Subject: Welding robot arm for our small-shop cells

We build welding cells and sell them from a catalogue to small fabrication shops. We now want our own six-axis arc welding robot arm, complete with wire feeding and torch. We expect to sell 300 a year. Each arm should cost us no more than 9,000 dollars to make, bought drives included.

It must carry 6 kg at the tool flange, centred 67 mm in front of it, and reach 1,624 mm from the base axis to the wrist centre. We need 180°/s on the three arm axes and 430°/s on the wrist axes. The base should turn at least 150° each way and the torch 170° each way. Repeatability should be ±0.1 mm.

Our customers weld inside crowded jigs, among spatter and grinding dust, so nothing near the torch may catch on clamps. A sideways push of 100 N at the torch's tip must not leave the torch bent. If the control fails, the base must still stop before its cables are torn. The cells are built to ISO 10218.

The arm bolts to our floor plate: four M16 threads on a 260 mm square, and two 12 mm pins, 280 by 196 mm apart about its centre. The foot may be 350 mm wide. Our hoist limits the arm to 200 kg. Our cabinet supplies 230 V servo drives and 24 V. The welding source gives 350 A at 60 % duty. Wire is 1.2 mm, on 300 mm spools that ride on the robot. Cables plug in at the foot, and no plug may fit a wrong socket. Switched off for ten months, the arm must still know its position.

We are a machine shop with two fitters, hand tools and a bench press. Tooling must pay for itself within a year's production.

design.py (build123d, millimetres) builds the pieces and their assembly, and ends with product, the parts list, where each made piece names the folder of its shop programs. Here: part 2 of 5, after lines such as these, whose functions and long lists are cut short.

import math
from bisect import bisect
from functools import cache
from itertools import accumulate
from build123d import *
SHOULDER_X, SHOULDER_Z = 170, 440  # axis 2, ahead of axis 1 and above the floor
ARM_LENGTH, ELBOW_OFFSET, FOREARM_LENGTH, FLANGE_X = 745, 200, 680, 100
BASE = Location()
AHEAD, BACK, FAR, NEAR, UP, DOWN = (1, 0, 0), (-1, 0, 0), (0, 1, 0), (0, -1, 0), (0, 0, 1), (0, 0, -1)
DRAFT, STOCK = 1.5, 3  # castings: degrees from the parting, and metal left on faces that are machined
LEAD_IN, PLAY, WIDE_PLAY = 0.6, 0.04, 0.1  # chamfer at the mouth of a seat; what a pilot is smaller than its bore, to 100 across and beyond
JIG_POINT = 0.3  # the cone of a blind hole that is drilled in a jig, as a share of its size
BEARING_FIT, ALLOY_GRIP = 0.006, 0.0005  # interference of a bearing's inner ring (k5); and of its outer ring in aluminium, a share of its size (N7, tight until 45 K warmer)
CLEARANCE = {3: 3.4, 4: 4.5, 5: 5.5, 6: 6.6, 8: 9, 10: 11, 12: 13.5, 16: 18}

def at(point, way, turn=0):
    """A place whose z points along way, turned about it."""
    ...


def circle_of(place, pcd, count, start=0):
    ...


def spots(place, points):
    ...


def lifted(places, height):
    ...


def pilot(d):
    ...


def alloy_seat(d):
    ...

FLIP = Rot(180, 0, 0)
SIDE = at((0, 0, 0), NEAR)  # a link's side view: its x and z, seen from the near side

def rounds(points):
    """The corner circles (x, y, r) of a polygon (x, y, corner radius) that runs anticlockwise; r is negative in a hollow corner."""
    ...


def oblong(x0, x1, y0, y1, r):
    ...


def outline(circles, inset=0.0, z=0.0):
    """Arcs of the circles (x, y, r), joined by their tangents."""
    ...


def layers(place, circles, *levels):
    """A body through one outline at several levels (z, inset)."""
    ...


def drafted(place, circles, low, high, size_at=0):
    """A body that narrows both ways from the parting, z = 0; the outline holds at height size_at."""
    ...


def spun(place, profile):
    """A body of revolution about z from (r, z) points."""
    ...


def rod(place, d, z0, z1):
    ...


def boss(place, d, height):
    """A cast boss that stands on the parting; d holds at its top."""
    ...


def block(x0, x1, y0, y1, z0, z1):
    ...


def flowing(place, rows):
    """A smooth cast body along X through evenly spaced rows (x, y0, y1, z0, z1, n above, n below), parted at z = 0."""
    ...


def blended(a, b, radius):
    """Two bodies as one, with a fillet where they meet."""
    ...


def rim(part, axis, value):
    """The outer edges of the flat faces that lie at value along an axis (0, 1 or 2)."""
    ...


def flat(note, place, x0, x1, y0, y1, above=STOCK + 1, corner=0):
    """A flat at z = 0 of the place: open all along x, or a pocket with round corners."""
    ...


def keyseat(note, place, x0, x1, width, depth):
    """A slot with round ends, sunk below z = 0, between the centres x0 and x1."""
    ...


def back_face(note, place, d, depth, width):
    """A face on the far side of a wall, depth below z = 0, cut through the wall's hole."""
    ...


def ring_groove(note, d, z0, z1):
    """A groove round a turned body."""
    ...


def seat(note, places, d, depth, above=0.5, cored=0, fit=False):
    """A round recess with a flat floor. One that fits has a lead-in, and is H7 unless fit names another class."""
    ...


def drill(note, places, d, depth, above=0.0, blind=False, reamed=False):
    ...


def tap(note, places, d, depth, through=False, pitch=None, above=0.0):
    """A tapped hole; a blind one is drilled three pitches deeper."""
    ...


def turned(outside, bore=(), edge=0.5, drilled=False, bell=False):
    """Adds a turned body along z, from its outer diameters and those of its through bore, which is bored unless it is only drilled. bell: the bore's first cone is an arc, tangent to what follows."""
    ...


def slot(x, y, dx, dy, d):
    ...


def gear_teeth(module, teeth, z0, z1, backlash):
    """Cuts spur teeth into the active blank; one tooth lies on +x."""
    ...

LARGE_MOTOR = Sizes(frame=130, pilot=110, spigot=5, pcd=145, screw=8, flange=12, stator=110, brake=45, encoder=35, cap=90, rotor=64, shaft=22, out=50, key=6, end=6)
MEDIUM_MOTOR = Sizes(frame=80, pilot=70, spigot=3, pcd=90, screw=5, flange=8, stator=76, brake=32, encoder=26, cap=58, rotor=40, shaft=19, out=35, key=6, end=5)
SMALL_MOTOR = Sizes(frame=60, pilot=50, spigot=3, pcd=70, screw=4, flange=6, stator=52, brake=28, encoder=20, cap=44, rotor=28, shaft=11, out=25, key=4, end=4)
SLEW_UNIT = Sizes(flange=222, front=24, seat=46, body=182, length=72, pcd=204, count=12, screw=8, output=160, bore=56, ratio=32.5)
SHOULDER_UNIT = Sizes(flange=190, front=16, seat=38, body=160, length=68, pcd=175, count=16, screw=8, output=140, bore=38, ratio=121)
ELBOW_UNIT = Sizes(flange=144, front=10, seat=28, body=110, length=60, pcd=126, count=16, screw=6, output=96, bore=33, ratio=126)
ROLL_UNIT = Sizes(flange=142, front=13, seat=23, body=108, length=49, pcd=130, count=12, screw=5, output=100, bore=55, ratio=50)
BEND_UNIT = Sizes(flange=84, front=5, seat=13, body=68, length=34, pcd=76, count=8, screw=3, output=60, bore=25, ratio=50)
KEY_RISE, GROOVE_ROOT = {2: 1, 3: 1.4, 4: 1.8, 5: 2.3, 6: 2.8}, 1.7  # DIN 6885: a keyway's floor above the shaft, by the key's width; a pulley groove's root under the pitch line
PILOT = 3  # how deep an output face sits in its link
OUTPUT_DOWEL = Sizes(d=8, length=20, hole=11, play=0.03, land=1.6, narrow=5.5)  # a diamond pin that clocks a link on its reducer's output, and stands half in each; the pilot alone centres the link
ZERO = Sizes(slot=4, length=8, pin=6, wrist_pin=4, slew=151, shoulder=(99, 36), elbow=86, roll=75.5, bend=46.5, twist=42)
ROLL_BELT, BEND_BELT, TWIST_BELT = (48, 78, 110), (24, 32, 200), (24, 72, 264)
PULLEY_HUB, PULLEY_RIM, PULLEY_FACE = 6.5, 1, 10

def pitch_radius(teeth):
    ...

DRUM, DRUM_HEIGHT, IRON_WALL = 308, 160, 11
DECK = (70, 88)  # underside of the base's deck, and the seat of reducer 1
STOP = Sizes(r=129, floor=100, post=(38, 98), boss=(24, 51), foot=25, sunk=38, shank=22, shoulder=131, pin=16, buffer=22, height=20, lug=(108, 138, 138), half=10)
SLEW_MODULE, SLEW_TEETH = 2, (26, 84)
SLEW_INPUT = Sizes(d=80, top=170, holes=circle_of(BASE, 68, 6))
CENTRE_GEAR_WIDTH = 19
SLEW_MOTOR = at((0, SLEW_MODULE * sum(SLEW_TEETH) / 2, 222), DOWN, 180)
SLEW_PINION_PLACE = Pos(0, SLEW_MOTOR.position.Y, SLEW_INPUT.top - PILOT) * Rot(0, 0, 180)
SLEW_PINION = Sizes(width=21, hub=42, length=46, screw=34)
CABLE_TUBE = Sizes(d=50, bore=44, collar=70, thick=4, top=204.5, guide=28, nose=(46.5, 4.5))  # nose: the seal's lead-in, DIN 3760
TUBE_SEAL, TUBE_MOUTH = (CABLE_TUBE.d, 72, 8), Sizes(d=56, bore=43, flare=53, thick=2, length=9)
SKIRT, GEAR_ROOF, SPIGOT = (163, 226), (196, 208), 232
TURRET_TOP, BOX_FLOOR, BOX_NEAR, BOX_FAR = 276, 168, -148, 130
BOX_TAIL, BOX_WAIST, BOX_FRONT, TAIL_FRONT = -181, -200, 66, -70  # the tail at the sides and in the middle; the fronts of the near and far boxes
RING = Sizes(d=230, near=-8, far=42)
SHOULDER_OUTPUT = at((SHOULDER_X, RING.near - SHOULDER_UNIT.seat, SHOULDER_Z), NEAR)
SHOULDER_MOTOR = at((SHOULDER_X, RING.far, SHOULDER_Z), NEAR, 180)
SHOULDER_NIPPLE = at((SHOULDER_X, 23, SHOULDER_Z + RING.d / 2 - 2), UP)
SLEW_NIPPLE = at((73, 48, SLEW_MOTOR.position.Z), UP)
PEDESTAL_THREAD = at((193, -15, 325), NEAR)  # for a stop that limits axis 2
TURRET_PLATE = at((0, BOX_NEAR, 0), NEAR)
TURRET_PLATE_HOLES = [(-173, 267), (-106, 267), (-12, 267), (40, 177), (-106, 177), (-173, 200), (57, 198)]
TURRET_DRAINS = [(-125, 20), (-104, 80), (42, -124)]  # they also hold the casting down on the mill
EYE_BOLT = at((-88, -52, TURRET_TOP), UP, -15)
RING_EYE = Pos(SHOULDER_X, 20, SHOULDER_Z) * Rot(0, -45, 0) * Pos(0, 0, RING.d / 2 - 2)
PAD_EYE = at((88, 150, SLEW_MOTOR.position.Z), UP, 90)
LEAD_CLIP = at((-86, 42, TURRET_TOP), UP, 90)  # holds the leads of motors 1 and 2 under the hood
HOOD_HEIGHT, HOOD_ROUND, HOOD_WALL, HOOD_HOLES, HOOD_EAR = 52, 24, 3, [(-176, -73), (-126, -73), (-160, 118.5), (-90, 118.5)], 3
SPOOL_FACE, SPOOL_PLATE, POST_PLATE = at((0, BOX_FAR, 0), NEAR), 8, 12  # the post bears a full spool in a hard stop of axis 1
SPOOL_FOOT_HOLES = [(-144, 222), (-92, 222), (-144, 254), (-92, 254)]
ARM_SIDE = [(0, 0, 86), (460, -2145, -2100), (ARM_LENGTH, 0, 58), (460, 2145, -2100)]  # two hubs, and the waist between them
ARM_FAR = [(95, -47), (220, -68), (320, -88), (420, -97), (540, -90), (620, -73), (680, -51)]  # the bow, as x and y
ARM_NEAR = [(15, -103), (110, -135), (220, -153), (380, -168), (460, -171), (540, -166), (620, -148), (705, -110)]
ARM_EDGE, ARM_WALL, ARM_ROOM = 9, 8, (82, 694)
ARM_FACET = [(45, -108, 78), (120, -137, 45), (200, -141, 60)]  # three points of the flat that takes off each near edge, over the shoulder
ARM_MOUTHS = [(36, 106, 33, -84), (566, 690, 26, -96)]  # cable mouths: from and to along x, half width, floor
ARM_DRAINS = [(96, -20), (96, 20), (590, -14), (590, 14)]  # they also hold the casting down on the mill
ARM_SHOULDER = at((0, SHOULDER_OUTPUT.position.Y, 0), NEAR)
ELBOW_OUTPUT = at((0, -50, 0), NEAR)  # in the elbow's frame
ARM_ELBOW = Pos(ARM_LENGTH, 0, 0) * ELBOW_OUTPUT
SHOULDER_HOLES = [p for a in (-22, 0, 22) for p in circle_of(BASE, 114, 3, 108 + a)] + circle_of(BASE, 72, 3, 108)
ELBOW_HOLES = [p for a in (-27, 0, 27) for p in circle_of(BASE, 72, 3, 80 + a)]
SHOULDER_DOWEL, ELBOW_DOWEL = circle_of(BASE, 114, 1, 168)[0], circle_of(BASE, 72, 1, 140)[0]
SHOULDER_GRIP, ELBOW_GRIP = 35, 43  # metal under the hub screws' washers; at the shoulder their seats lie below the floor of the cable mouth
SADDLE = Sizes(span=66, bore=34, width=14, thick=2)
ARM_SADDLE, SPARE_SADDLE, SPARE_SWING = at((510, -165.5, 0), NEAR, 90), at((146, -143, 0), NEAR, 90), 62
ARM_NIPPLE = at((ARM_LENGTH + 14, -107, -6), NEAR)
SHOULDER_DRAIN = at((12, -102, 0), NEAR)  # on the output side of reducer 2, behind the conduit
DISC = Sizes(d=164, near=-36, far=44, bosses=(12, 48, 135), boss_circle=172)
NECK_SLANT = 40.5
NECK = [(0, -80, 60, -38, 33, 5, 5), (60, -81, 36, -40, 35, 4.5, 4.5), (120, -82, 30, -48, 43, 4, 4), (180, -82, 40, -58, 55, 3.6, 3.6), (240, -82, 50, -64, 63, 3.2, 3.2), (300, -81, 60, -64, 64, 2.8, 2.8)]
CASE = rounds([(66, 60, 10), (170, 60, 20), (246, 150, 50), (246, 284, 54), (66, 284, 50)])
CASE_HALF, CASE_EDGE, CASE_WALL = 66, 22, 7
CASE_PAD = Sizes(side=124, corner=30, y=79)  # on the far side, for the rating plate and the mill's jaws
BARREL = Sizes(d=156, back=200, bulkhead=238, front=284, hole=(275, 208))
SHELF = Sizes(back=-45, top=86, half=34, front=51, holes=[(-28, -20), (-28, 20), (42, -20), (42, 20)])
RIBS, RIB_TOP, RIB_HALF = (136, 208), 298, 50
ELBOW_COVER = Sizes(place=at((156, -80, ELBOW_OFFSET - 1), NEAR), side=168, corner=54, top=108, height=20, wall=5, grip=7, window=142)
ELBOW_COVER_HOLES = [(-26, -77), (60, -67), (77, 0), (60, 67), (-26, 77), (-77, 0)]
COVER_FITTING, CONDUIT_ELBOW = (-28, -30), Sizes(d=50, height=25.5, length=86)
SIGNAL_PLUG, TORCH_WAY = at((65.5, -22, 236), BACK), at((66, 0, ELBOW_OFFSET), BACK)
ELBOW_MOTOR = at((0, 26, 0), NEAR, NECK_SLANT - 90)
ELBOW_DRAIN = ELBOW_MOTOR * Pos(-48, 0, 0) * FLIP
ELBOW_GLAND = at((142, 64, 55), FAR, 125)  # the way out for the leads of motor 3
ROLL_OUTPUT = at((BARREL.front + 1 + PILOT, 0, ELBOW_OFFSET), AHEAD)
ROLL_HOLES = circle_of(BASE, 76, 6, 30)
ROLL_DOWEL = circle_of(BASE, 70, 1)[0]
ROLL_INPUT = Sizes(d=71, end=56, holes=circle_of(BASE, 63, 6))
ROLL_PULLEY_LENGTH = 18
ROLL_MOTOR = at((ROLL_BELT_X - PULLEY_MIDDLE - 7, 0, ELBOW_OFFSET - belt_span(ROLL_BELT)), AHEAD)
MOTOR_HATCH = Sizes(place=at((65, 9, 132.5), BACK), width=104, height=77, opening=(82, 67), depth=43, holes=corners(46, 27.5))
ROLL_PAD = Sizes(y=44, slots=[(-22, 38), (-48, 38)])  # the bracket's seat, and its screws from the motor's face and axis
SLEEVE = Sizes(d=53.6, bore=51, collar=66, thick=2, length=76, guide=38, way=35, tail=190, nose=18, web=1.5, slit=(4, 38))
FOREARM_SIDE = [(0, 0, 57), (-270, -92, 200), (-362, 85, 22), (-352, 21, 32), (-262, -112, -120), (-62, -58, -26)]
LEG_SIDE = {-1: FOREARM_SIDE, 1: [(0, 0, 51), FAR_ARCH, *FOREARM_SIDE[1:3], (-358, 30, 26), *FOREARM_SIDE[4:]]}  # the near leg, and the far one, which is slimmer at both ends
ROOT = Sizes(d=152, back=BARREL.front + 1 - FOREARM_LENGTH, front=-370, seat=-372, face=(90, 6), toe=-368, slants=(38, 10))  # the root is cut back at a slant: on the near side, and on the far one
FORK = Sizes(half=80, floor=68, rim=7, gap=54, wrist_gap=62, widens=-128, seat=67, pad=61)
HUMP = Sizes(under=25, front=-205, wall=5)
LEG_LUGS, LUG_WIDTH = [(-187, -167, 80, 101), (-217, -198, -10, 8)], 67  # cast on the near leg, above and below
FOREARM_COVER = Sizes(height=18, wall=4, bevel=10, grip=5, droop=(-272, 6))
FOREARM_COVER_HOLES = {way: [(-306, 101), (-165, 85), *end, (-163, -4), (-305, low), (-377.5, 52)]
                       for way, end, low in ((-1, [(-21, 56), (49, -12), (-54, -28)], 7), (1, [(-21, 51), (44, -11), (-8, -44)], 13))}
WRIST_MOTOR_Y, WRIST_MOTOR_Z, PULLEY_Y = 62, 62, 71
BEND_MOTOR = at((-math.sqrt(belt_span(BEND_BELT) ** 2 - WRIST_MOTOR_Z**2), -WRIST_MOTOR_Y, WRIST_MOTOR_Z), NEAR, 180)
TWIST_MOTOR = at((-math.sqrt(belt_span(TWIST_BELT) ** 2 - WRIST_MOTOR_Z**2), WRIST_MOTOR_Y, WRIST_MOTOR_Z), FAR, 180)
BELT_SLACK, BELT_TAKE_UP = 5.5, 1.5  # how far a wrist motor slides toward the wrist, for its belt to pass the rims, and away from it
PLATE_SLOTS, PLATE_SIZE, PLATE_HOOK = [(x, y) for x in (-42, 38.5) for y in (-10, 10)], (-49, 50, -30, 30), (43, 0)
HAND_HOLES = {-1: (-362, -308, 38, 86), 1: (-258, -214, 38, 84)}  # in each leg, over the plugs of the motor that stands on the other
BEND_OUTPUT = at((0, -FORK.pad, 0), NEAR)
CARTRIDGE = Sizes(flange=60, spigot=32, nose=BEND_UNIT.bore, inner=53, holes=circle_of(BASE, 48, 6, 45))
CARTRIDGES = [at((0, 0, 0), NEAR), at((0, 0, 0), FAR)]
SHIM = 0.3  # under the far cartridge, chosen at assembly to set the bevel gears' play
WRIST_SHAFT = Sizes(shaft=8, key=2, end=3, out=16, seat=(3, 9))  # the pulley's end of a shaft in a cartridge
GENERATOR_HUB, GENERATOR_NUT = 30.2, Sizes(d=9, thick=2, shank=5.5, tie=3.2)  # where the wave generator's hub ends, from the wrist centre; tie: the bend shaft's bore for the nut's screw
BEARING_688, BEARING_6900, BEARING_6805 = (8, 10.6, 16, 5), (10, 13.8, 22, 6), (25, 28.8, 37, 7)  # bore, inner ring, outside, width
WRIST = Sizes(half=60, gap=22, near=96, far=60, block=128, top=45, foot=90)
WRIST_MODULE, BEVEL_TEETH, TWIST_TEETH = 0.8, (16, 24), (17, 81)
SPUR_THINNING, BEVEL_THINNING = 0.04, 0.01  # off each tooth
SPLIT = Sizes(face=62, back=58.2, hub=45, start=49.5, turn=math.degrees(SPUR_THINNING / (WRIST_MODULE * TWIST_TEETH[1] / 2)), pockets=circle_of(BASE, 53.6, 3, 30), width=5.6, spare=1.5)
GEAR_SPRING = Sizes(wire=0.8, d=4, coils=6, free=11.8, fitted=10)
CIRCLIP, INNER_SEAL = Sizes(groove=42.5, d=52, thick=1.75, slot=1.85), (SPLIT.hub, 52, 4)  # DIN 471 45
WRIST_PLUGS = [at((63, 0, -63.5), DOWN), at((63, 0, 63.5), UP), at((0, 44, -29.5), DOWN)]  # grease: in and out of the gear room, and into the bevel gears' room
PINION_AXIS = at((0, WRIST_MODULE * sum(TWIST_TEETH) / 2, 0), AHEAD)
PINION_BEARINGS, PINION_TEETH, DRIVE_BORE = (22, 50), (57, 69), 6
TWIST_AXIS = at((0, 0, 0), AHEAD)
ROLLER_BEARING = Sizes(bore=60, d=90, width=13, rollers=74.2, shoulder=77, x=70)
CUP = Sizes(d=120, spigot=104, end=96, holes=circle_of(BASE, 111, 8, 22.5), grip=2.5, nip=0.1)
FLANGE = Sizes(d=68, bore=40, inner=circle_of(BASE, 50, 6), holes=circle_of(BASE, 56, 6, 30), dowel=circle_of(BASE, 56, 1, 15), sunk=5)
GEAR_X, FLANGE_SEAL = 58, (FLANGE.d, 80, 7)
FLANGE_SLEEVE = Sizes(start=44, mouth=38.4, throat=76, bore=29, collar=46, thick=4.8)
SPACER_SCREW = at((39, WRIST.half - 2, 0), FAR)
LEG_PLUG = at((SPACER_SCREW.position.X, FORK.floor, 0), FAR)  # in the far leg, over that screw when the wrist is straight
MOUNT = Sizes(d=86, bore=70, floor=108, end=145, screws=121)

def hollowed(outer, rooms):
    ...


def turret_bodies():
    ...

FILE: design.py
def make_turret():
    under = at((0, 0, DECK[1] + SLEW_UNIT.seat), DOWN)
    face, top = SHOULDER_OUTPUT * Pos(0, 0, -SHOULDER_UNIT.seat), at((0, 0, TURRET_TOP), UP)
    back, motor, r = SHOULDER_MOTOR * FLIP, SLEW_MOTOR * FLIP, DRUM / 2
    with BuildPart() as turret:
        hollowed(*turret_bodies())
        drill("drain holes", [at((x, y, GEAR_ROOF[0] - 1), DOWN) for x, y in TURRET_DRAINS], 6.6, 32)
        seat("face for reducer 1", under, SPIGOT + 12, 0, above=STOCK + 1, cored=SLEW_UNIT.body - 12)
        seat("pilot of reducer 1", under, SLEW_UNIT.body, SLEW_UNIT.length - SLEW_UNIT.seat + 3, cored=SLEW_UNIT.body - 12, fit=True)
        seat("face round the tube's seal", at((0, 0, GEAR_ROOF[0]), DOWN), 92, 0, above=STOCK + 1)
        depth = TUBE_SEAL[2] + TUBE_MOUTH.thick
        seat("seat of the tube's seal", at((0, 0, GEAR_ROOF[0]), DOWN), TUBE_SEAL[1], depth, fit=True)
        seat("way for the tube's mouth", at((0, 0, GEAR_ROOF[0] + depth), DOWN), TUBE_MOUTH.d, TUBE_MOUTH.length - 1)
        keyseat("zero slot of axis 1", at((0, 0, SKIRT[0]), DOWN, -90), ZERO.slew, ZERO.slew + 6, ZERO.slot, ZERO.length)
        tap("threads for reducer 1", circle_of(under, SLEW_UNIT.pcd, SLEW_UNIT.count, 15), SLEW_UNIT.screw, 20)
        flat("face for the hood", top * Rot(0, 0, 90), BOX_NEAR - 10, BOX_FAR + 10, -TAIL_FRONT - 2, -BOX_WAIST + 10, above=STOCK + 4)
        tap("near threads for the hood", spots(top, HOOD_HOLES[:2]), 5, 11, through=True)
        tap("far threads for the hood", spots(top, HOOD_HOLES[2:]), 5, 11)
        tap("thread for the lifting eye", EYE_BOLT, 12, 21.5, through=True)
        tap("thread for the lead clip", LEAD_CLIP, 5, 11, through=True)
        level = at(motor.position, UP)
        flat("corner of the face for motor 1", level, -66, -2, -67, 80, above=STOCK + 6, corner=10)
        flat("face for motor 1", level, -12, r + 2, -67, 80, above=STOCK + 6)
        seat("pilot of motor 1", motor, LARGE_MOTOR.pilot, LARGE_MOTOR.spigot + 1, fit=True)
        depth = motor.position.Z - SLEW_PINION_PLACE.position.Z + 1
        seat("way for the slew pinion", motor, 44, depth)
        seat("room for the slew pinion", motor, 62, depth, cored=44)
        tap("threads for motor 1", circle_of(motor, LARGE_MOTOR.pcd, 4, 45), LARGE_MOTOR.screw, 15)
        tap("thread for the far eye", PAD_EYE, 12, 34, through=True)
        seat("face for reducer 2", face, RING.d - 2, 0, above=30, cored=SHOULDER_UNIT.body - 14)
        seat("pilot of reducer 2", face, SHOULDER_UNIT.body, SHOULDER_UNIT.length - SHOULDER_UNIT.seat + 2, fit=True)
        seat("seat of the input seal", face * Pos(0, 0, SHOULDER_UNIT.seat - SHOULDER_UNIT.length - 2), 52, 7, fit=True)
        tap("threads for reducer 2", circle_of(face, SHOULDER_UNIT.pcd, SHOULDER_UNIT.count, 11.25), SHOULDER_UNIT.screw, 20)
        seat("spot face on the pedestal", PEDESTAL_THREAD, 12, 0, above=14)
        tap("thread for a stop", PEDESTAL_THREAD, 8, 14)
        flat("face for the turret plate", TURRET_PLATE, BOX_TAIL - 6, BOX_FRONT + 6, SKIRT[0] - 2, TURRET_TOP + 4, above=8)
        tap("threads for the turret plate", spots(TURRET_PLATE, TURRET_PLATE_HOLES), 5, 9)
        seat("face for motor 2", back, RING.d - 4, 0, above=STOCK + 1)
        seat("pilot of motor 2", back, LARGE_MOTOR.pilot, LARGE_MOTOR.spigot + 1, fit=True)
        seat("way for the input gear", back, 44, 12)
        tap("threads for motor 2", circle_of(back, LARGE_MOTOR.pcd, 4, 45), LARGE_MOTOR.screw, 10)
        drill("zero hole of axis 2", at((SHOULDER_X - ZERO.shoulder[1], RING.far, SHOULDER_Z + ZERO.shoulder[0]), FAR), ZERO.pin, RING.far - RING.near + STOCK + 2, reamed=True)
        flat("face for the ring's eye", RING_EYE * at((0, RING.near - 4 - RING_EYE.position.Y, 10), FAR), -36, 36, -10, 10, above=RING.far - RING.near + 8)
        tap("thread for the ring's eye", RING_EYE, 12, 23.5)
        post = SPOOL_FACE * Rot(0, 180, 0)
        flat("face for the spool post", post * Rot(0, 0, 90), BOX_FLOOR - 5, TURRET_TOP + 8, BOX_TAIL - 8, TAIL_FRONT + 1, above=9)
        tap("threads for the spool post", spots(post, [(-x, z) for x, z in SPOOL_FOOT_HOLES]), 8, 18, through=True)
        flat("face for the grease nipple", at((SHOULDER_X, RING.near - 4, SHOULDER_NIPPLE.position.Z + 10), FAR), -36, 36, -10, 10, above=RING.far - RING.near + 8)
        tap("thread for the grease nipple", SHOULDER_NIPPLE, 6, 8)
        drill("grease way", SHOULDER_NIPPLE, 5, (RING.d - SHOULDER_UNIT.body) / 2 + 3, blind=True)  # into the gap behind reducer 2
        tap("grease way of axis 1", SLEW_NIPPLE, 6, motor.position.Z - GEAR_ROOF[0] + 1, through=True)
    return turret.part


def arm_body(inset, edge):
    """The lower arm, or its room: the waisted side outline within the bowed front outline."""
    def front(z):
        shift = inset + abs(z) * math.tan(math.radians(DRAFT))
        edges = []
        for curve, way in ((ARM_FAR, -1), (ARM_NEAR, 1)):
            points = [Vector(x, y + way * shift, z) for x, y in curve]
            a, b = Vector(-100, points[0].Y, z), Vector(ARM_LENGTH + 80, points[-1].Y, z)
            edges += [Edge.make_line(a, points[0]), Edge.make_spline(points, [Vector(AHEAD)] * 2), Edge.make_line(points[-1], b)]
        return Wire([*edges, Edge.make_line(edges[0] @ 0, edges[3] @ 0), Edge.make_line(edges[2] @ 1, edges[5] @ 1)])

    beam = (Solid.make_loft([front(z) for z in (-100, 0, 100)], ruled=True) & layers(SIDE, ARM_SIDE, (0, inset), (200, inset))).solid()
    flanks = [f for f in beam.faces() if abs(f.normal_at().Y) < 1e-3]
    beam = beam.fillet(edge, [e for f in flanks for e in f.edges() if e.bounding_box().size.Z > 1 or e.bounding_box().size.X > 1])
    a, b, c = map(Vector, ARM_FACET)
    facet = block(0, 330, -70, 70, -inset, 60).moved(Plane(a, x_dir=c - a, z_dir=(b - a).cross(c - a)).location)
    return beam - facet - facet.mirror(Plane.XY)


@cache
def lower_arm_bodies():
    with BuildPart() as outer:
        add(arm_body(0, ARM_EDGE))
        for hub, d in ((ARM_SHOULDER, SHOULDER_UNIT.output + 12), (ARM_ELBOW, ELBOW_UNIT.output + 12)):  # pads round the reducers' outputs
            add((rod(hub, d, -PILOT - STOCK - 2, 8) & drafted(Pos(hub.position), oblong(-90, 90, -20, PILOT + STOCK + 2, 4), -90, 90)).solids())
    with BuildPart() as room:
        add(arm_body(ARM_WALL, 5) & block(*ARM_ROOM, -300, 0, -100, 100))
        add([rod(p, 22, -16, 5) for saddle in (ARM_SADDLE, SPARE_SADDLE) for p in circle_of(saddle, SADDLE.span, 2)], mode=Mode.SUBTRACT)
        for x0, x1, half, floor in ARM_MOUTHS:
            add(drafted(BASE, oblong(x0, x1, -195, floor, 5), -half, half))
    return outer.part, [room.part]


def make_lower_arm():
    with BuildPart() as arm:
        hollowed(*lower_arm_bodies())
        drill("drain holes", [at((x, -44 - 32 * (x > 300), z), FAR) for x, z in ARM_DRAINS], 6.6, 22)
        for name, hub, unit, holes, dowel, screw, grip in (("2", ARM_SHOULDER, SHOULDER_UNIT, SHOULDER_HOLES, SHOULDER_DOWEL, 10, SHOULDER_GRIP), ("3", ARM_ELBOW, ELBOW_UNIT, ELBOW_HOLES, ELBOW_DOWEL, 8, ELBOW_GRIP)):
            face = hub * Pos(0, 0, -PILOT) * FLIP
            seat(f"face toward reducer {name}", face, unit.output + 20, 0, above=STOCK + 3)
            seat(f"pilot of reducer {name}", face, unit.output, PILOT, fit=True)
            drill(f"dowel hole at axis {name}", hub * dowel * FLIP, OUTPUT_DOWEL.d, OUTPUT_DOWEL.hole, blind=JIG_POINT, reamed=True)
            heads = lifted([hub * p for p in holes], grip)
            seat(f"counterbores at axis {name}", heads, 2.25 * screw, 0, above=52 if name == "2" else 24)
            drill(f"screw holes at axis {name}", heads, CLEARANCE[screw], grip + 0.5)
            feet = circle_of(SPARE_SADDLE if name == "2" else ARM_SADDLE, SADDLE.span, 2)
            seat(f"spot faces for the saddle near axis {name}", feet, 20, 0, above=6)
            tap(f"threads for the saddle near axis {name}", feet, 5, 10)
        seat("spot face for the grease nipple", ARM_NIPPLE, 14, 0, above=6)
        tap("thread for the grease nipple", ARM_NIPPLE, 6, 8)
        drill("grease way", ARM_NIPPLE, 5, ARM_ELBOW.position.Y - ARM_NIPPLE.position.Y + 0.5)
        seat("spot face for the drain plug", SHOULDER_DRAIN, 14, 0, above=4)
        tap("grease drain of axis 2", SHOULDER_DRAIN, 8, 10, pitch=1)
        drill("drain way", SHOULDER_DRAIN, 5, ARM_SHOULDER.position.Y - SHOULDER_DRAIN.position.Y + 0.5)
        drill("zero holes of axes 2 and 3", [at((ZERO.shoulder[0], -44, ZERO.shoulder[1]), FAR), at((ARM_LENGTH - ZERO.elbow, -52, 0), FAR)], ZERO.pin, 16, reamed=True)
    return arm.part


def cover_outline(side, corner):
    return oblong(-side / 2, side / 2, -side / 2, side / 2, corner)


@cache
def elbow_bodies():
    slant, axis = SIDE * Rot(0, 0, NECK_SLANT), at((0, 0, ELBOW_OFFSET), AHEAD)
    cover, r, front = ELBOW_COVER, DISC.d / 2, BARREL.front + STOCK
    over_cover = Pos(0, -cover.place.position.Y, 0) * cover.place
    pad, hatch, mouth = ROLL_MOTOR.position, MOTOR_HATCH, MOTOR_HATCH.place.position
    with BuildPart() as outer:
        add(spun(SIDE, [(0, -DISC.far), (r - 8, -DISC.far), (r - 1, 7 - DISC.far), (r, 0), (r - 1, STOCK - DISC.near), (0, STOCK - DISC.near)]))
        neck = flowing(slant, NECK) & block(-100, BARREL.front - 6, -100, 100, -100, 300)
        add(blended(neck.solid(), drafted(over_cover, cover_outline(cover.side + 2, cover.corner + 1), 0, STOCK - cover.place.position.Y, 80), 8))
        case = drafted(SIDE, CASE, -CASE_HALF, 0)
        add(case.fillet(CASE_EDGE / 3, rim(case, 1, CASE_HALF)))
        add(drafted(SIDE, CASE, 0, 36))
        w, h = hatch.width / 2, hatch.height / 2 + 2
        add(drafted(SIDE, oblong(mouth.X - STOCK - 1, mouth.X + hatch.depth + CASE_WALL, mouth.Z - h, mouth.Z + h, 3), -mouth.Y - w, w - mouth.Y))  # frame of the motor hatch
        add(drafted(over_cover, cover_outline(CASE_PAD.side, CASE_PAD.corner), -CASE_PAD.y, 0, CASE_PAD.y))
        barrel = spun(axis, [(0, BARREL.back), (BARREL.d / 2 - 14, BARREL.back), (BARREL.d / 2, BARREL.bulkhead + 6), (BARREL.d / 2, front + 5), (0, front + 5)])
        add(barrel & drafted(SIDE, oblong(100, front + 1, 100, 300, 6), -90, 90))
        add(drafted(SIDE, oblong(SHELF.back, 80, 40, SHELF.top + STOCK + 1, 5), -SHELF.half, SHELF.half))
        add([boss(p, 22, STOCK - DISC.near) for a in DISC.bosses for p in circle_of(SIDE, DISC.boss_circle, 1, a)])
        add(boss(SIDE * Pos(0, -ZERO.elbow), 18, STOCK - DISC.near))  # for the zero hole
        for x in RIBS:
            add(drafted(SIDE, oblong(x - 9, x + 9, 250, RIB_TOP, 5), -RIB_HALF, RIB_HALF))
        add(boss(Pos(0, -ELBOW_GLAND.position.Y, 0) * ELBOW_GLAND, 42, CASE_HALF + 1))
        add(spun(SIDE, [(0, 0.5), (ELBOW_UNIT.body / 2 - 5, 0.5), (ELBOW_UNIT.body / 2 - STOCK, 50), (0, 50)]), mode=Mode.SUBTRACT)  # pocket for reducer 3
        add(spun(SIDE, [(0, -70), (57, -70), (54, -ELBOW_MOTOR.position.Y - STOCK), (0, -ELBOW_MOTOR.position.Y - STOCK)]), mode=Mode.SUBTRACT)  # and for its motor
    with BuildPart() as room:
        add(flowing(slant, [(x, t0 + CASE_WALL, t1 - CASE_WALL, y0 + CASE_WALL, y1 - CASE_WALL, *n) for x, t0, t1, y0, y1, *n in NECK]) & block(76, BARREL.bulkhead - 2, -100, 100, -100, 300))
        add(layers(SIDE, CASE, (CASE_WALL - CASE_HALF, CASE_WALL + 1), (28, CASE_WALL + 1)))
        add(layers(over_cover, cover_outline(cover.side, cover.corner), (0, CASE_WALL + 1), (68, CASE_WALL + 1)))
        add(layers(over_cover, cover_outline(CASE_PAD.side, CASE_PAD.corner), (CASE_WALL - CASE_PAD.y, CASE_WALL), (0, CASE_WALL)))
        add(rod(SIDE * Pos(120, 128), 42, 0, 39))  # room beside the brake of motor 4
        add(rod(SIDE, DISC.d + 36, -70, 70), mode=Mode.SUBTRACT)
        add(layers(SIDE, oblong(pad.X - 60, pad.X - 8, pad.Z + 26, pad.Z + 52, 6), (-CASE_PAD.y, 0), (STOCK - ROLL_PAD.y, 0)), mode=Mode.SUBTRACT)
        add(layers(cover.place, cover_outline(cover.window, cover.corner - 13), (-14, 0), (30, 1.2)))
        add([rod(p, 15, -18, 4) for p in spots(cover.place, ELBOW_COVER_HOLES)], mode=Mode.SUBTRACT)
        add(spun(axis, [(0, 38), (20, 40), (20, 80), (0, 80)]))  # the way for the torch cable
        w, h = (size / 2 for size in hatch.opening)
        add(layers(hatch.place, oblong(-w, w, -h - 1, h + 1, 7), (-hatch.depth, 0), (40, 0)) & drafted(SIDE, oblong(38, 130, mouth.Z - h, mouth.Z + h, 2), -60, 60))
        body, flange = ROLL_UNIT.body / 2 - STOCK, ROLL_UNIT.flange / 2 - STOCK
        ledge = ROLL_OUTPUT.position.X - ROLL_UNIT.seat + STOCK
        add(spun(axis, [(0, 200), (body, 200), (body, ledge), (flange, ledge), (flange, front + 26), (0, front + 28)]))
    return outer.part, [room.part]


def make_elbow_housing():
    near, front = at((0, DISC.near, 0), NEAR), at((BARREL.front, 0, ELBOW_OFFSET), AHEAD)
    ledge3, ledge4 = ELBOW_OUTPUT * Pos(0, 0, -ELBOW_UNIT.seat), ROLL_OUTPUT * Pos(0, 0, -ROLL_UNIT.seat)
    motor, shelf = ELBOW_MOTOR * FLIP, at((0, 0, SHELF.top), UP)
    pad, cover = at((ROLL_MOTOR.position.X, ROLL_PAD.y, ROLL_MOTOR.position.Z), NEAR), ELBOW_COVER.place
    with BuildPart() as housing:
        hollowed(*elbow_bodies())
        seat("face round reducer 3", near, DISC.boss_circle + 26, 0, above=STOCK + 6, cored=ELBOW_UNIT.body - 14)
        seat("recess for reducer 3", near, ELBOW_UNIT.flange + 2, ledge3.position.Y - DISC.near, cored=ELBOW_UNIT.body - 14)
        seat("pilot of reducer 3", ledge3, ELBOW_UNIT.body, ELBOW_UNIT.length - ELBOW_UNIT.seat + 1, fit=True)
        seat("seat of the input seal", ELBOW_OUTPUT * Pos(0, 0, -ELBOW_UNIT.length - 1), 47, 7, fit=True)
        tap("threads for reducer 3", circle_of(ledge3, ELBOW_UNIT.pcd, ELBOW_UNIT.count, 11.25), ELBOW_UNIT.screw, 14)
        tap("threads for stops", [p for a in DISC.bosses for p in circle_of(near, DISC.boss_circle, 1, a)], 8, 14)
        drill("zero hole of axis 3", near * Pos(0, -ZERO.elbow), ZERO.pin, 1 - DISC.near, reamed=True)
        drill("hole in the barrel", at((BARREL.hole[0], -BARREL.d / 2, BARREL.hole[1]), NEAR), 5, 4, above=0.5, blind=True)
        flat("face for the cover", cover, -90, 90, -90, 90)
        tap("threads for the cover", spots(cover, ELBOW_COVER_HOLES), 5, 11)
        flat("seat of the roll motor's bracket", pad, -66, -2, 20, 58, corner=10)
        tap("threads for the bracket", spots(pad, ROLL_PAD.slots), 6, 12)
        seat("face for motor 3", motor, 116, 0, above=30)
        seat("pilot of motor 3", motor, MEDIUM_MOTOR.pilot, MEDIUM_MOTOR.spigot + 0.5, fit=True)
        seat("way for the input gear", motor, 40, 9)
        tap("threads for motor 3", circle_of(motor, MEDIUM_MOTOR.pcd, 4, 45), MEDIUM_MOTOR.screw, 10)
        tap("grease drain", ELBOW_DRAIN, 8, 15.5, through=True, pitch=1)
        seat("spot face for the gland", ELBOW_GLAND, 46, 0, above=5)
        tap("thread for the gland", ELBOW_GLAND, 25, 30, through=True, pitch=1.5)
        seat("front face", front, BARREL.d + 8, 0, above=STOCK + 1, cored=ROLL_UNIT.flange - 12)
        seat("recess for reducer 4", front, ROLL_UNIT.flange + 1, BARREL.front - ledge4.position.X, cored=ROLL_UNIT.body - 12)
        seat("pilot of reducer 4", ledge4, ROLL_UNIT.body, ledge4.position.X - BARREL.bulkhead + 8, cored=ROLL_UNIT.body - 12, fit=True)
        tap("threads for reducer 4", circle_of(ledge4, ROLL_UNIT.pcd, ROLL_UNIT.count, 15), ROLL_UNIT.screw, 12)
        keyseat("zero slot of axis 4", front, ZERO.roll, ZERO.roll + 6, ZERO.slot, ZERO.length)
        flat("shelf for the feeder's bracket", shelf, SHELF.back - 7, SHELF.front + 2, -48, 48, above=8, corner=5)
        tap("threads for the feeder's bracket", spots(shelf, SHELF.holes), 6, 12)
        tap("threads in the ribs", [at((x, y, RIB_TOP - 1), UP) for x in RIBS for y in (-30, 30)], 6, 10, above=1)
        hatch, mouth = MOTOR_HATCH, MOTOR_HATCH.place.position
        for side, way, turn, reach in (("near", NEAR, 90, hatch.width / 2 - mouth.Y + 1), ("far", FAR, -90, hatch.width / 2 + mouth.Y + 1)):
            keyseat(f"{side} half of the hatch's face", at((mouth.X - 10, 0, mouth.Z), way, turn) * Pos(0, 0, reach), -hatch.height / 2, hatch.height / 2 + 8, 20, reach)
        tap("near threads for the hatch", spots(hatch.place, [p for p in hatch.holes if p[0] < 0]), 4, 10)
        tap("far threads for the hatch", spots(hatch.place, [p for p in hatch.holes if p[0] > 0]), 4, 9.5, through=True)
        tap("thread for the signal plug", SIGNAL_PLUG, 12, 11, through=True, pitch=1, above=1)
    return housing.part


@cache
def elbow_cover_bodies():
    c = ELBOW_COVER
    level = lambda side, corner, z: outline(cover_outline(side, corner), 0, z)
    with BuildPart() as outer:
        add(Solid.make_loft([level(c.side + 0.4, c.corner + 0.2, -2), level(c.side, c.corner, 5), level(c.top, 24, c.height)], ruled=True))
    with BuildPart() as hollow:
        add(Solid.make_loft([level(c.window + 0.6, c.corner - 12.7, -12), level(c.window - 0.6, c.corner - 13.3, 4), level(c.top - 2, 21, c.height - c.wall)], ruled=True))
    return outer.part, [hollow.part]


def make_elbow_cover():
    c = ELBOW_COVER
    with BuildPart() as cover:
        hollowed(*elbow_cover_bodies())
        flat("sealing face", at((0, 0, 0), DOWN), -88, 88, -88, 88, above=3)
        heads = spots(Pos(0, 0, c.grip), ELBOW_COVER_HOLES)
        seat("counterbores", heads, 10, 0, above=8)
        drill("screw holes", [p * FLIP for p in spots(BASE, ELBOW_COVER_HOLES)], CLEARANCE[5], c.grip + 0.5)
        tap("thread for the conduit elbow", Pos(*COVER_FITTING, c.height), 32, c.wall + 2, through=True, pitch=1.5)
    return cover.part


def cover_lugs(way):
    return spots(at((0, way * FORK.half, 0), FAR if way > 0 else NEAR), [(x, -way * z) for x, z in FOREARM_COVER_HOLES[way]])

@cache
def forearm_bodies():
    axis, wide = at((0, 0, 0), AHEAD), FORK.half + STOCK
    with BuildPart() as outer:
        add([drafted(SIDE, LEG_SIDE[-1], 0, wide, FORK.half), drafted(SIDE, LEG_SIDE[1], -wide, 0, FORK.half)])
        near, far = (Pos(ROOT.toe, 0, -ROOT.d / 2) * Rot(0, slant, 0) * SIDE for slant in ROOT.slants)
        root = rod(axis, ROOT.d, ROOT.back - 9, -290) & drafted(SIDE, oblong(ROOT.back - STOCK - 2, -280, -90, 90, 4), -90, 90)
        add(root - layers(near, oblong(0, 200, -50, 200, 5), (-100, -2.6), (0, 0), (100, -2.6)) - layers(far, oblong(0, 200, -50, 110, 5), (-100, -2.6), (-20, 0)))
        add([drafted(SIDE, oblong(*lug, 5), 0, LUG_WIDTH, LUG_WIDTH) & block(-300, 0, -100, 2 - FORK.gap, -50, 150) for lug in LEG_LUGS])
        for way in (-1, 1):  # belt rooms
            with BuildPart(mode=Mode.PRIVATE) as pocket:
                add(layers(SIDE, LEG_SIDE[way], (-way * FORK.floor, FORK.rim + 0.6), (-way * (wide + 1), FORK.rim)))
                add([spun(p, [(0, -14), (6.6, -14), (6, 5), (0, 5)]) for p in cover_lugs(way)], mode=Mode.SUBTRACT)
                add(spun(CARTRIDGES[way > 0], [(0, 60), (33, 60), (32.5, FORK.seat + 2.5), (0, FORK.seat + 2.5)]), mode=Mode.SUBTRACT)
            add(pocket.part, mode=Mode.SUBTRACT)
    with BuildPart() as room:
        gap = rounds([(ROOT.front, -100, 6), (84, -100, 20), (84, 84, 20), (HUMP.front, 128, 6), (HUMP.front, HUMP.under, 8), (ROOT.front, HUMP.under, 4)])
        add(drafted(SIDE, gap, -FORK.gap, FORK.gap))
        add(drafted(SIDE, oblong(FORK.widens, 80, -96, 100, 20), -FORK.wrist_gap, FORK.wrist_gap))
        add(rod(CARTRIDGES[0], 64, FORK.pad - 2, 70), mode=Mode.SUBTRACT)  # pad for reducer 5
        with BuildPart(mode=Mode.PRIVATE) as chamber:
            add(layers(SIDE, FOREARM_SIDE, (-FORK.gap, HUMP.wall), (FORK.gap, HUMP.wall)))
            add(block(ROOT.front, HUMP.front - HUMP.wall, -100, 100, HUMP.under + HUMP.wall, 120), mode=Mode.INTERSECT)
        add(chamber.part)
        for motor in (BEND_MOTOR, TWIST_MOTOR):  # windows that the motors go in by
            half = SMALL_MOTOR.frame / 2 + 1
            add(layers(motor, oblong(-half - BELT_SLACK, half + BELT_TAKE_UP, -half - 0.5, half + 0.5, 5), (-12, 0), (FORK.half - WRIST_MOTOR_Y - 2, 0.7)))
        for way, hole in HAND_HOLES.items():
            add(layers(SIDE, oblong(*hole, 10), (-way * (FORK.gap - 4), 0), (-way * (FORK.half - 2), 0.7)))
        add(rod(axis, SLEEVE.d - 4, ROOT.back - 30, ROOT.front + 5))
        add([rod(axis * p, 13.6, ROOT.front - 1, ROOT.front + 42) for p in ROLL_HOLES[0:3:2]])  # the way of two screws and their washers under the hump
        add(rod(at((HUMP.front, 0, 42), AHEAD), 20, -8, 4))  # the driver's way to the top screw of the root
        add(layers(Pos(ROOT.front + 15, 0, HUMP.under), slot(0, 0, 0, 10, 26), (-4, 0), (8, 0)))  # the motor leads' way up
    return outer.part, [room.part]


def make_forearm():
    back = at((ROOT.back, 0, 0), BACK)
    with BuildPart() as forearm:
        hollowed(*forearm_bodies())
        seat("root face", back, ROOT.d + 8, 0, above=STOCK + 3, cored=SLEEVE.d - 10)
        seat("pilot of reducer 4", back, ROLL_UNIT.output, PILOT, fit=True)
        floor = back * Pos(0, 0, -PILOT)
        seat("seat of the cable sleeve", floor, SLEEVE.collar, SLEEVE.thick, fit=True)
        wall = ROOT.seat - ROOT.back - PILOT
        seat("cable way", floor, SLEEVE.d, wall + ROOT.face[1] + 1, cored=SLEEVE.d - 10)
        back_face("face for the root's screws", floor, ROOT.face[0], wall, ROOT.face[1])
        drill("dowel hole for reducer 4", floor * ROLL_DOWEL, OUTPUT_DOWEL.d, OUTPUT_DOWEL.hole, blind=True, reamed=True)
        keyseat("zero slot of axis 4", back, ZERO.roll, ZERO.roll + 6, ZERO.slot, ZERO.length)
        drill("holes for reducer 4", [floor * p for p in ROLL_HOLES], CLEARANCE[6], wall + 3)
        for way, motor, side in ((-1, BEND_MOTOR, "near"), (1, TWIST_MOTOR, "far")):
            cartridge = CARTRIDGES[way > 0]
            flat(f"{side} sealing face", cartridge * Pos(0, 0, FORK.half), -390, 62, *sorted((way * 62, -way * 112)))
            tap(f"threads for the {side} cover", cover_lugs(way), 4, 9)
            face = cartridge * Pos(0, 0, FORK.seat - SHIM * (way > 0))
            seat(f"face for the {side} cartridge", face, 68, 0, above=4)
            seat(f"bore for the {side} cartridge", face, CARTRIDGE.spigot, 9, fit=True)
            if way < 0:
                drill("holes for reducer 5", [face * p for p in CARTRIDGE.holes], CLEARANCE[4], 9)
                drill("zero hole of axis 5", face * Pos(ZERO.bend), ZERO.wrist_pin, 7, above=2, reamed=True)
            else:
                tap("threads for the far cartridge", [face * p for p in CARTRIDGE.holes], 4, 5.5, through=True)
            flat(f"seat of the {side} motor plate", motor, PLATE_SIZE[0] - BELT_SLACK - 1, PLATE_SIZE[1] + BELT_TAKE_UP + 1, -31, 31, above=20, corner=8)
            feet, blind = spots(motor, PLATE_SLOTS), 2 * (way < 0)  # two end in the hump's front wall
            tap(f"threads for the {side} motor plate", feet[blind:], 4, 8.5, through=True)
            if blind:
                tap(f"blind threads for the {side} motor plate", feet[:blind], 4, 9)
        tap("thread for the plug in the far leg", LEG_PLUG, 6, FORK.floor - FORK.wrist_gap + 1.5, through=True, above=0.5)
        flat("inner face for reducer 5", at((-36, -FORK.pad, 0), AHEAD), 0, 22, -60, 60, above=76, corner=10)
    return forearm.part


@cache
def forearm_cover_bodies(way):
    """The near cover (way -1), which curves in toward the root, or the far one, which keeps its full depth."""
    c = FOREARM_COVER
    with BuildPart() as outer:
        add(layers(BASE, LEG_SIDE[way], (-2, -0.1), (c.grip, 0.1), (c.height, c.bevel)))
    with BuildPart() as hollow:
        add(layers(BASE, LEG_SIDE[way], (-12, FORK.rim - 0.6), (-2, FORK.rim - 1), (c.grip - 1, FORK.rim - 0.7), (c.height - c.wall, c.bevel + 1.5)))
        add([spun(p, [(0, -13), (6.2, -13), (5.8, -2), (6.4, c.height), (0, c.height)]) for p in spots(BASE, FOREARM_COVER_HOLES[way])], mode=Mode.SUBTRACT)
    skin, inside = outer.part, hollow.part
    if way < 0:
        radius = (c.droop[0] + 384) ** 2 / (2 * c.droop[1])
        beyond = lambda z: block(-400, c.droop[0], -80, 130, -20, 30) - rod(at((c.droop[0], 0, z + 0.05 - radius), FAR), 2 * radius, -200, 200)
        skin, inside = skin - beyond(c.height), inside - beyond(c.height - c.wall)
    return (skin, [inside]) if way < 0 else (skin.mirror(Plane.XZ), [inside.mirror(Plane.XZ)])


def forearm_cover(way):
    heads = spots(Pos(0, 0, FOREARM_COVER.grip), [(x, -way * z) for x, z in FOREARM_COVER_HOLES[way]])
    with BuildPart() as cover:
        hollowed(*forearm_cover_bodies(way))
        flat("sealing face", at((0, 0, 0), DOWN), -390, 62, *sorted((-way * 62, way * 112)), above=3)
        seat("counterbores", heads, 8, 0, above=FOREARM_COVER.height - FOREARM_COVER.grip + 1)
        drill("screw holes", [p * FLIP for p in lifted(heads, -FOREARM_COVER.grip)], CLEARANCE[4], FOREARM_COVER.grip + 0.5)
    return cover.part


def make_near_forearm_cover():
    return forearm_cover(-1)


def make_far_forearm_cover():
    return forearm_cover(1)


@cache
def wrist_bodies():
    w = WRIST
    with BuildPart() as outer:
        r = w.block / 2
        add(spun(TWIST_AXIS, [(0, w.top - 1), (r - 7, w.top + 0.5), (r - 2, w.top + 2.5), (r, w.top + 7), (r, w.foot + 10), (0, w.foot + 10)]))
        add(layers(SIDE, [(0, 0, w.near / 2), (w.top + 8, 0, 30)], (w.gap - 5, 0), (w.half + 5, 0)))
        add(layers(SIDE, [(0, 0, w.far / 2), (w.top + 5, 0, 22)], (-w.half - 5, 0), (5 - w.gap, 0)))
        plan = rounds([(-55, -w.half, 3), (w.foot + STOCK + 2, -w.half, 3), (w.foot + STOCK + 2, w.half, 3), (-55, w.half, 3), (-55, w.gap, 3), (w.top + 1, w.gap, 8), (w.top + 1, -w.gap, 8), (-55, -w.gap, 3)])
        add(drafted(BASE, plan, -70, 70), mode=Mode.INTERSECT)
    room = spun(TWIST_AXIS, [(0, GEAR_X + 1), (33, GEAR_X + 1), (33, ROLLER_BEARING.x + STOCK), (CUP.spigot / 2 - STOCK, ROLLER_BEARING.x + STOCK), (CUP.spigot / 2 - STOCK, w.foot + 50), (0, w.foot + 52)])
    near = spun(SIDE, [(0, w.gap + 7.5), (BEND_UNIT.body / 2 - STOCK, w.gap + 7.5), (BEND_UNIT.body / 2 - STOCK, FORK.pad - BEND_UNIT.seat + STOCK), (39.5, FORK.pad - BEND_UNIT.seat + STOCK), (39.5, w.half + 28), (0, w.half + 30)])
    far = spun(at((0, 0, 0), FAR), [(0, w.gap + 8), (14, w.gap + 8), (14, w.half + 28), (0, w.half + 29)])
    return outer.part, [room, near, far]


def make_wrist_body():
    w, unit = WRIST, BEND_UNIT
    foot, ledge = TWIST_AXIS * Pos(0, 0, w.foot), BEND_OUTPUT * Pos(0, 0, -unit.seat)
    far = at((0, w.half - 1, 0), FAR)
    with BuildPart() as wrist:
        hollowed(*wrist_bodies())
        seat("face for the bearing cup", foot, w.block + 8, 0, above=STOCK + 3, cored=CUP.spigot - 12)
        seat("pilot of the bearing cup", foot, CUP.spigot, w.foot - ROLLER_BEARING.x, cored=60, fit=True)
        seat("room for the flange gear", TWIST_AXIS * Pos(0, 0, ROLLER_BEARING.x), ROLLER_BEARING.shoulder, ROLLER_BEARING.x - GEAR_X + 2)
        seat("cable way", TWIST_AXIS * Pos(0, 0, GEAR_X - 2), SPLIT.hub + 1, GEAR_X - w.top)
        seat("seat of the inner seal", TWIST_AXIS * Pos(0, 0, GEAR_X - 2), INNER_SEAL[1], INNER_SEAL[2], cored=SPLIT.hub - 5, fit=True)
        seat("seat of the pinion's bearings", PINION_AXIS * Pos(0, 0, ROLLER_BEARING.x), alloy_seat(BEARING_6900[2]), ROLLER_BEARING.x - PINION_BEARINGS[0], fit="N7")
        seat("way for the bevel gear", PINION_AXIS * Pos(0, 0, PINION_BEARINGS[0]), 20.5, PINION_BEARINGS[0] - 6)
        tap("threads for the bearing cup", [foot * p for p in CUP.holes], 3, 9)
        seat("recess for reducer 5", ledge, unit.flange + 1, 0, above=13)
        seat("pilot of reducer 5", ledge, unit.body, unit.length - unit.seat + 0.5, fit=True)
        tap("threads for reducer 5", circle_of(ledge, unit.pcd, unit.count, 22.5), unit.screw, 9)
        seat("face round the far bearing", far, 44, 0, above=2)
        seat("seat of the far bearing", far, alloy_seat(BEARING_6805[2]), far.position.Y - CARTRIDGE.inner, fit="N7")
        seat("room for the bevel gears", far, 33, far.position.Y - w.gap - 5)
        tap("thread for the spacer's screw", SPACER_SCREW, 4, 9, through=True, above=2.5)
        drill("zero hole of axis 5", at((ZERO.bend, -w.half, 0), NEAR), ZERO.wrist_pin, 8, above=1, blind=True, reamed=True)
        tap("grease ways of the gear room", WRIST_PLUGS[:2], 8, 25.5, through=True, pitch=1, above=1)
        tap("grease way of the bevel gears", WRIST_PLUGS[2], 8, 14, through=True, pitch=1, above=1)
    return wrist.part


# ================================================================ turned pieces and gears
def make_centre_gear():
    """84 teeth on the input of reducer 1"""
    width, tip = CENTRE_GEAR_WIDTH, SLEW_MODULE * (SLEW_TEETH[1] + 2)
    with BuildPart() as gear:
        turned([(tip, 0, width)], [(SLEW_INPUT.d + PLAY, 0, PILOT), (SLEW_UNIT.bore, PILOT, width)])
        drill("screw holes", lifted(SLEW_INPUT.holes, width), CLEARANCE[5], width - PILOT + 0.5)
        gear_teeth(SLEW_MODULE, SLEW_TEETH[1], 0, width, 0.06)
    return gear.part


def make_slew_pinion():
    """26 teeth, keyed to the shaft of motor 1"""
    p, m = SLEW_PINION, LARGE_MOTOR
    with BuildPart() as pinion:
        turned([(SLEW_MODULE * (SLEW_TEETH[0] + 2), 0, p.width), (p.hub, p.width, p.length)], [(m.shaft + PLAY / 2, 0, p.length)])
        gear_teeth(SLEW_MODULE, SLEW_TEETH[0], 0, p.width, 0.06)
        add(keyway(m, 0, p.length), mode=Mode.SUBTRACT)  # DIN 6885, 6 x 6
        tap("set screw over the key", at((p.hub / 2, 0, p.screw), AHEAD), 6, p.hub / 2 - m.shaft / 2 - 1, through=True)
    return pinion.part


def make_stop_pin():
    """Of soft steel, so that it takes up a runaway by bending; it is changed after one"""
    s = STOP
    with BuildPart() as pin:
        turned([(s.foot - PLAY, s.floor - s.sunk, s.floor), (s.foot - PLAY, s.floor, s.floor + 3, s.shank), (s.shank, s.floor + 3, s.shoulder), (s.pin, s.shoulder, s.shoulder + s.height)], edge=1)
    return pin.part


def make_cable_tube():
    """Lines the bore of reducer 1, and is the track of the gear room's seal. Its foot centres the turret before its nose enters the seal"""
    t, guide = CABLE_TUBE, SLEW_UNIT.bore - 0.2
    length = t.top - DECK[1] + t.thick
    with BuildPart() as tube:
        turned([(t.collar - PLAY, 0, t.thick), (guide, t.thick, t.guide), (guide, t.guide, t.guide + 6, t.d), (t.d, t.guide + 6, length - t.nose[1]), (t.d, length - t.nose[1], length, t.nose[0])], [(t.bore, 0, length)])
    return tube.part


def make_tube_mouth():
    """A bell mouth that turns with the turret, and keeps the cables off the standing tube's edge; the seal holds it in"""
    m = TUBE_MOUTH
    with BuildPart() as mouth:
        turned([(TUBE_SEAL[1] - 0.1, 0, m.thick), (m.d - 0.2, m.thick, m.length)], [(CABLE_TUBE.d, 0, 1.5), (m.bore, 1.5, 4), (m.bore, 4, m.length, m.flare)], edge=0.3)
    return mouth.part


def make_cable_sleeve():
    """Two tubes in one, which turn with the forearm. The torch cable runs in the inner one; the motors' leads lie still between the two, and are coiled round its tail"""
    s = SLEEVE
    with BuildPart() as sleeve:
        turned([(s.d, -s.length, 0), (s.collar - 0.4, 0, s.thick)], [(s.bore, -s.length, s.thick)], edge=0.3)
        turned([(s.guide, -s.tail, s.nose)], [(s.way, -s.tail, s.nose)], edge=0.4)
        add([block(s.guide / 2 - 0.5, s.bore / 2 + 0.5, -s.web / 2, s.web / 2, 1 - s.length, 0).moved(p) for p in circle_of(BASE, 0, 3, 30)])
        add(rod(ROLL_DOWEL, OUTPUT_DOWEL.d + 0.4, -1, s.thick + 1), mode=Mode.SUBTRACT)  # the dowel keys it
        width, angle = s.slit  # the outer tube springs open here, and the leads go in sideways with their plugs on
        add(block(s.bore / 2 - 1, s.collar, -width / 2, width / 2, -s.length - 1, s.thick + 1).moved(Rot(0, 0, angle)), mode=Mode.SUBTRACT)
    return sleeve.part


def pulley_groove(teeth, z0, z1):
    """One HTD 3M groove on +x, 2 wide with a round bottom."""
    return layers(BASE, slot(pitch_radius(teeth) - GROOVE_ROOT + 2, 0, 1, 0, 2), (z0, 0), (z1, 0))


def make_roll_pulley():
    """78 teeth HTD 3M, on the hollow input of reducer 4"""
    teeth, length = ROLL_BELT[1], ROLL_PULLEY_LENGTH
    with BuildPart() as pulley:
        turned([(2 * pitch_radius(teeth) - 0.76, 0, PULLEY_FACE + 0.5), (78, PULLEY_FACE + 0.5, length)], [(ROLL_UNIT.bore, 0, length - PILOT), (ROLL_INPUT.d + PLAY, length - PILOT, length)], edge=0.3)
        drill("screw holes", [p * FLIP for p in ROLL_INPUT.holes], CLEARANCE[3], length - PILOT + 0.5)
        add([pulley_groove(teeth, -1, PULLEY_FACE).moved(p) for p in circle_of(BASE, 0, teeth)], mode=Mode.SUBTRACT)
    return pulley.part


def make_bearing_cartridge():
    """Centres the wrist in a fork leg and carries a pulley's shaft; z is the distance from the wrist centre"""
    c, outside, width = CARTRIDGE, alloy_seat(BEARING_688[2]), BEARING_688[3]
    with BuildPart() as cartridge:
        turned([(c.nose - PLAY / 2, c.inner, FORK.pad), (c.spigot - PLAY, FORK.pad, FORK.seat), (c.flange, FORK.seat, PULLEY_Y)],
               [(outside, c.inner, c.inner + width), (outside - 2.5, c.inner + width, PULLEY_Y - width), (outside, PULLEY_Y - width, PULLEY_Y)], edge=0.3)
        drill("screw holes", lifted(c.holes, PULLEY_Y), CLEARANCE[4], PULLEY_Y - FORK.seat + 0.5)
    return cartridge.part


SHAFT_END, SHAFT_FLAT, COLLAR, CENTRE_HOLE = PULLEY_Y + WRIST_SHAFT.out, 0.5, 1.5, 1.6
BEND_SHAFT_START, TWIST_SHAFT_START = GENERATOR_HUB + GENERATOR_NUT.shank + 0.8, PINION_AXIS.position.Y + 6


def pulley_shaft(start, tie=0):
    """A shaft in a cartridge: a flatted end for what it drives, a collar, and a keyseat for the pulley. The pulley's screw has an end thread, or a bore of diameter tie right through."""
    d, bore, ring = DRIVE_BORE, *BEARING_688[:2]
    collar = CARTRIDGE.inner - COLLAR
    with BuildPart() as shaft:
        turned([(d - PLAY / 2, start, collar), (ring - 0.6, collar, CARTRIDGE.inner), (bore + BEARING_FIT, CARTRIDGE.inner, SHAFT_END)], [(tie, start, SHAFT_END)] if tie else (), edge=0.3, drilled=True)
        flat("driving flat", at((d / 2 - SHAFT_FLAT, 0, 0), AHEAD), -6, 6, start - 6, collar, above=1)
        keyseat("keyseat", at((bore / 2, 0, PULLEY_Y), AHEAD, 90), *WRIST_SHAFT.seat, WRIST_SHAFT.key, 1.2)  # DIN 6885, 2 x 2
        if not tie:
            tap("end thread", Pos(0, 0, SHAFT_END), WRIST_SHAFT.end, 8)
    return shaft.part


def make_bend_shaft():
    return pulley_shaft(BEND_SHAFT_START, GENERATOR_NUT.tie)


def make_twist_shaft():
    return pulley_shaft(TWIST_SHAFT_START)


def make_shaft_spacer():
    """Between the inner rings in a cartridge, and as long as its shoulder, so that the pulley's screw doesn't load the balls"""
    bore, ring, _, width = BEARING_688
    ends = CARTRIDGE.inner + width, PULLEY_Y - width
    with BuildPart() as spacer:
        turned([(ring, *ends)], [(bore + 0.1, *ends)], edge=0.2, drilled=True)
    return spacer.part


def make_generator_nut():
    """The pulley's screw draws it against the wave generator, and that against the bend shaft's collar; its flat keeps it from turning"""
    n, end = GENERATOR_NUT, GENERATOR_HUB + GENERATOR_NUT.shank
    with BuildPart() as nut:
        turned([(n.d, GENERATOR_HUB - n.thick, GENERATOR_HUB), (DRIVE_BORE - PLAY / 2, GENERATOR_HUB, end)], edge=0.3)
        flat("flat", at((DRIVE_BORE / 2 - SHAFT_FLAT, 0, 0), AHEAD), -6, 6, GENERATOR_HUB, end + 6, above=1)
        tap("thread", Pos(0, 0, end), WRIST_SHAFT.end, n.thick + n.shank, through=True)
    return nut.part


def make_pinion_shaft():
    """From the bevel wheel to the flange gear, with 17 teeth cut on it"""
    bore, _, _, width = BEARING_6900
    start, shoulder = 7, PINION_BEARINGS[1] + width
    with BuildPart() as shaft:
        turned([(DRIVE_BORE - PLAY, start, PINION_BEARINGS[0] + 0.5), (bore + BEARING_FIT, PINION_BEARINGS[0] + 0.5, shoulder), (11.4, shoulder, PINION_TEETH[0]), (WRIST_MODULE * (TWIST_TEETH[0] + 2), *PINION_TEETH)], edge=0.3)
        add(spun(Pos(0, 0, start), [(0, 0), (CENTRE_HOLE * math.tan(math.pi / 6), 0), (0, CENTRE_HOLE)]), mode=Mode.SUBTRACT)
        gear_teeth(WRIST_MODULE, TWIST_TEETH[0], *PINION_TEETH, SPUR_THINNING)
        flat("driving flat", at((DRIVE_BORE / 2 - SHAFT_FLAT, 0, 0), AHEAD), -6, 6, start - 6, PINION_BEARINGS[0], above=1)
    return shaft.part


def make_bearing_spacer():
    """Between the outer rings of the pinion's bearings, held by a set screw"""
    length = PINION_BEARINGS[1] - PINION_BEARINGS[0] - BEARING_6900[3]
    with BuildPart() as spacer:
        turned([(BEARING_6900[2] - 0.1, 0, length)], [(17, 0, length)], edge=0.3)
    return spacer.part


GEAR_HUB_END = ROLLER_BEARING.x + 6


def spring_pockets(turn, way):
    """Half of each spring's pocket, in a half of the flange gear that stands turned by turn; it is longer at the end that the other half bears."""
    depth, half = GEAR_SPRING.d / 2 + 0.1, GEAR_SPRING.fitted / 2
    for k, p in enumerate(SPLIT.pockets):
        place = Rot(0, 0, -turn) * p * Pos(0, 0, SPLIT.face - way * depth) * Rot(0, 0, 90) * (BASE if way > 0 else FLIP)
        flat(f"spring pocket {k + 1}", place, -half - SPLIT.spare * (way > 0), half + SPLIT.spare * (way < 0), -SPLIT.width / 2, SPLIT.width / 2, above=depth + 0.3, corner=1)


def make_flange_gear():
    """81 teeth round the torch cable; clamps the inner ring of the flange's bearing. Its hub carries the loose half, and runs in the inner seal"""
    s = SPLIT
    holes = [Rot(0, 0, s.turn) * p for p in lifted(FLANGE.inner, GEAR_HUB_END)]
    with BuildPart() as gear:
        turned([(s.hub - 2, s.start, s.start + 3, s.hub), (s.hub, s.start + 3, s.face), (WRIST_MODULE * (TWIST_TEETH[1] + 2), s.face, ROLLER_BEARING.x), (ROLLER_BEARING.bore - PLAY / 2, ROLLER_BEARING.x, GEAR_HUB_END)],
               [(FLANGE.bore, s.start, GEAR_HUB_END)], edge=0.3)
        ring_groove("circlip groove", CIRCLIP.groove, s.back - CIRCLIP.slot, s.back)
        gear_teeth(WRIST_MODULE, TWIST_TEETH[1], s.face, ROLLER_BEARING.x, SPUR_THINNING)
        tap("threads for the flange", holes, 4, 10)
        drill("way for the setting pin", holes[0], 3, GEAR_HUB_END - s.face + 0.5)
        spring_pockets(-s.turn, -1)
    return gear.part


def make_split_gear():
    """The loose half of the flange gear. A pin through one screw hole holds it in line, against its springs, while it goes into mesh"""
    s = SPLIT
    with BuildPart() as gear:
        turned([(WRIST_MODULE * (TWIST_TEETH[1] + 2), s.back, s.face)], [(s.hub + PLAY, s.back, s.face)], edge=0.3)
        gear_teeth(WRIST_MODULE, TWIST_TEETH[1], s.back, s.face, SPUR_THINNING)
        drill("hole for the setting pin", FLANGE.inner[0] * Pos(0, 0, s.face), 3, s.face - s.back + 0.5)
        spring_pockets(s.turn, 1)
    return gear.part


def make_gear_spring():
    """38 N as fitted"""
    g = GEAR_SPRING
    with BuildPart() as spring:
        add(tube(g.d - 2 * g.wire, g.d, 0, g.fitted))
    return spring.part


def make_tool_flange():
    """Hollow tool flange: pilot 68, bore 40, six M4 and a dowel on a circle of 56"""
    shoulder, start = ROLLER_BEARING.x + ROLLER_BEARING.width, GEAR_HUB_END + 0.2
    with BuildPart() as flange:
        turned([(ROLLER_BEARING.bore - PLAY / 2, start, shoulder), (FLANGE.d, shoulder, FLANGE_X)], [(FLANGE.bore, start, FLANGE_X)])
        heads = lifted(FLANGE.inner, FLANGE_X - FLANGE.sunk)
        seat("counterbores", heads, 7.5, 0, above=FLANGE.sunk)
        drill("screw holes", heads, CLEARANCE[4], FLANGE_X - FLANGE.sunk - start + 0.5)
        tap("threads for the tool", lifted(FLANGE.holes, FLANGE_X), 4, 10)
        drill("dowel hole", lifted(FLANGE.dowel, FLANGE_X), 4, 8, blind=True, reamed=True)
    return flange.part


def make_bearing_cup():
    """Closes the wrist. Its rim stands just off the wrist's face, so that the screws clamp the outer ring of the flange's bearing."""
    b, seal, under = ROLLER_BEARING, CUP.end - FLANGE_SEAL[2], WRIST.foot + CUP.nip
    with BuildPart() as cup:
        turned([(pilot(CUP.spigot), b.x + 0.2, under), (CUP.d, under, CUP.end)], [(b.d, b.x + 0.2, b.x + b.width), (b.shoulder, b.x + b.width, seal), (FLANGE_SEAL[1], seal, CUP.end)])
        heads = lifted(CUP.holes, WRIST.foot + CUP.grip)
        seat("counterbores", heads, 6, 0, above=CUP.end - WRIST.foot - CUP.grip)
        drill("screw holes", heads, CLEARANCE[3], CUP.grip + 0.5)
        keyseat("zero slot of axis 6", Pos(0, 0, CUP.end), ZERO.twist + 3, CUP.d / 2 + 1, ZERO.slot, 2)
    return cup.part


def make_flange_sleeve():
    """Lines the way of the torch cable through axis 6, and leads it in through a bell mouth"""
    s = FLANGE_SLEEVE
    with BuildPart() as sleeve:
        turned([(FLANGE.bore - 0.4, s.start, MOUNT.floor), (s.collar, MOUNT.floor, MOUNT.floor + s.thick)], [(s.mouth, s.start, s.throat, s.bore), (s.bore, s.throat, MOUNT.floor + s.thick)], edge=0.3, bell=True)
    return sleeve.part


def mount_screw_places(r):
    return [p * Pos(r, 0, MOUNT.screws) * Rot(0, 90, 0) for p in circle_of(BASE, 0, 8)]


def make_torch_mount():
    """The cup on the flange that holds the collision sensor."""
    m = MOUNT
    with BuildPart() as mount:
        turned([(m.d, FLANGE_X - PILOT, m.end)], [(FLANGE.d + PLAY, FLANGE_X - PILOT, FLANGE_X), (FLANGE.bore, FLANGE_X, m.floor), (m.bore, m.floor, m.end)])
        under = [p * FLIP for p in lifted(FLANGE.holes + FLANGE.dowel, FLANGE_X)]
        drill("holes for the flange's screws", under[:-1], CLEARANCE[4], m.floor - FLANGE_X + 0.5)
        drill("dowel hole", under[-1:], 4, m.floor - FLANGE_X + 0.5, reamed=True)
        keyseat("zero slot of axis 6", at((0, 0, FLANGE_X - PILOT), DOWN), ZERO.twist, ZERO.twist + 4, ZERO.slot, ZERO.length)
        drill("holes for the sensor's screws", mount_screw_places(m.d / 2), CLEARANCE[3], (m.d - m.bore) / 2 + 1)
    return mount.part
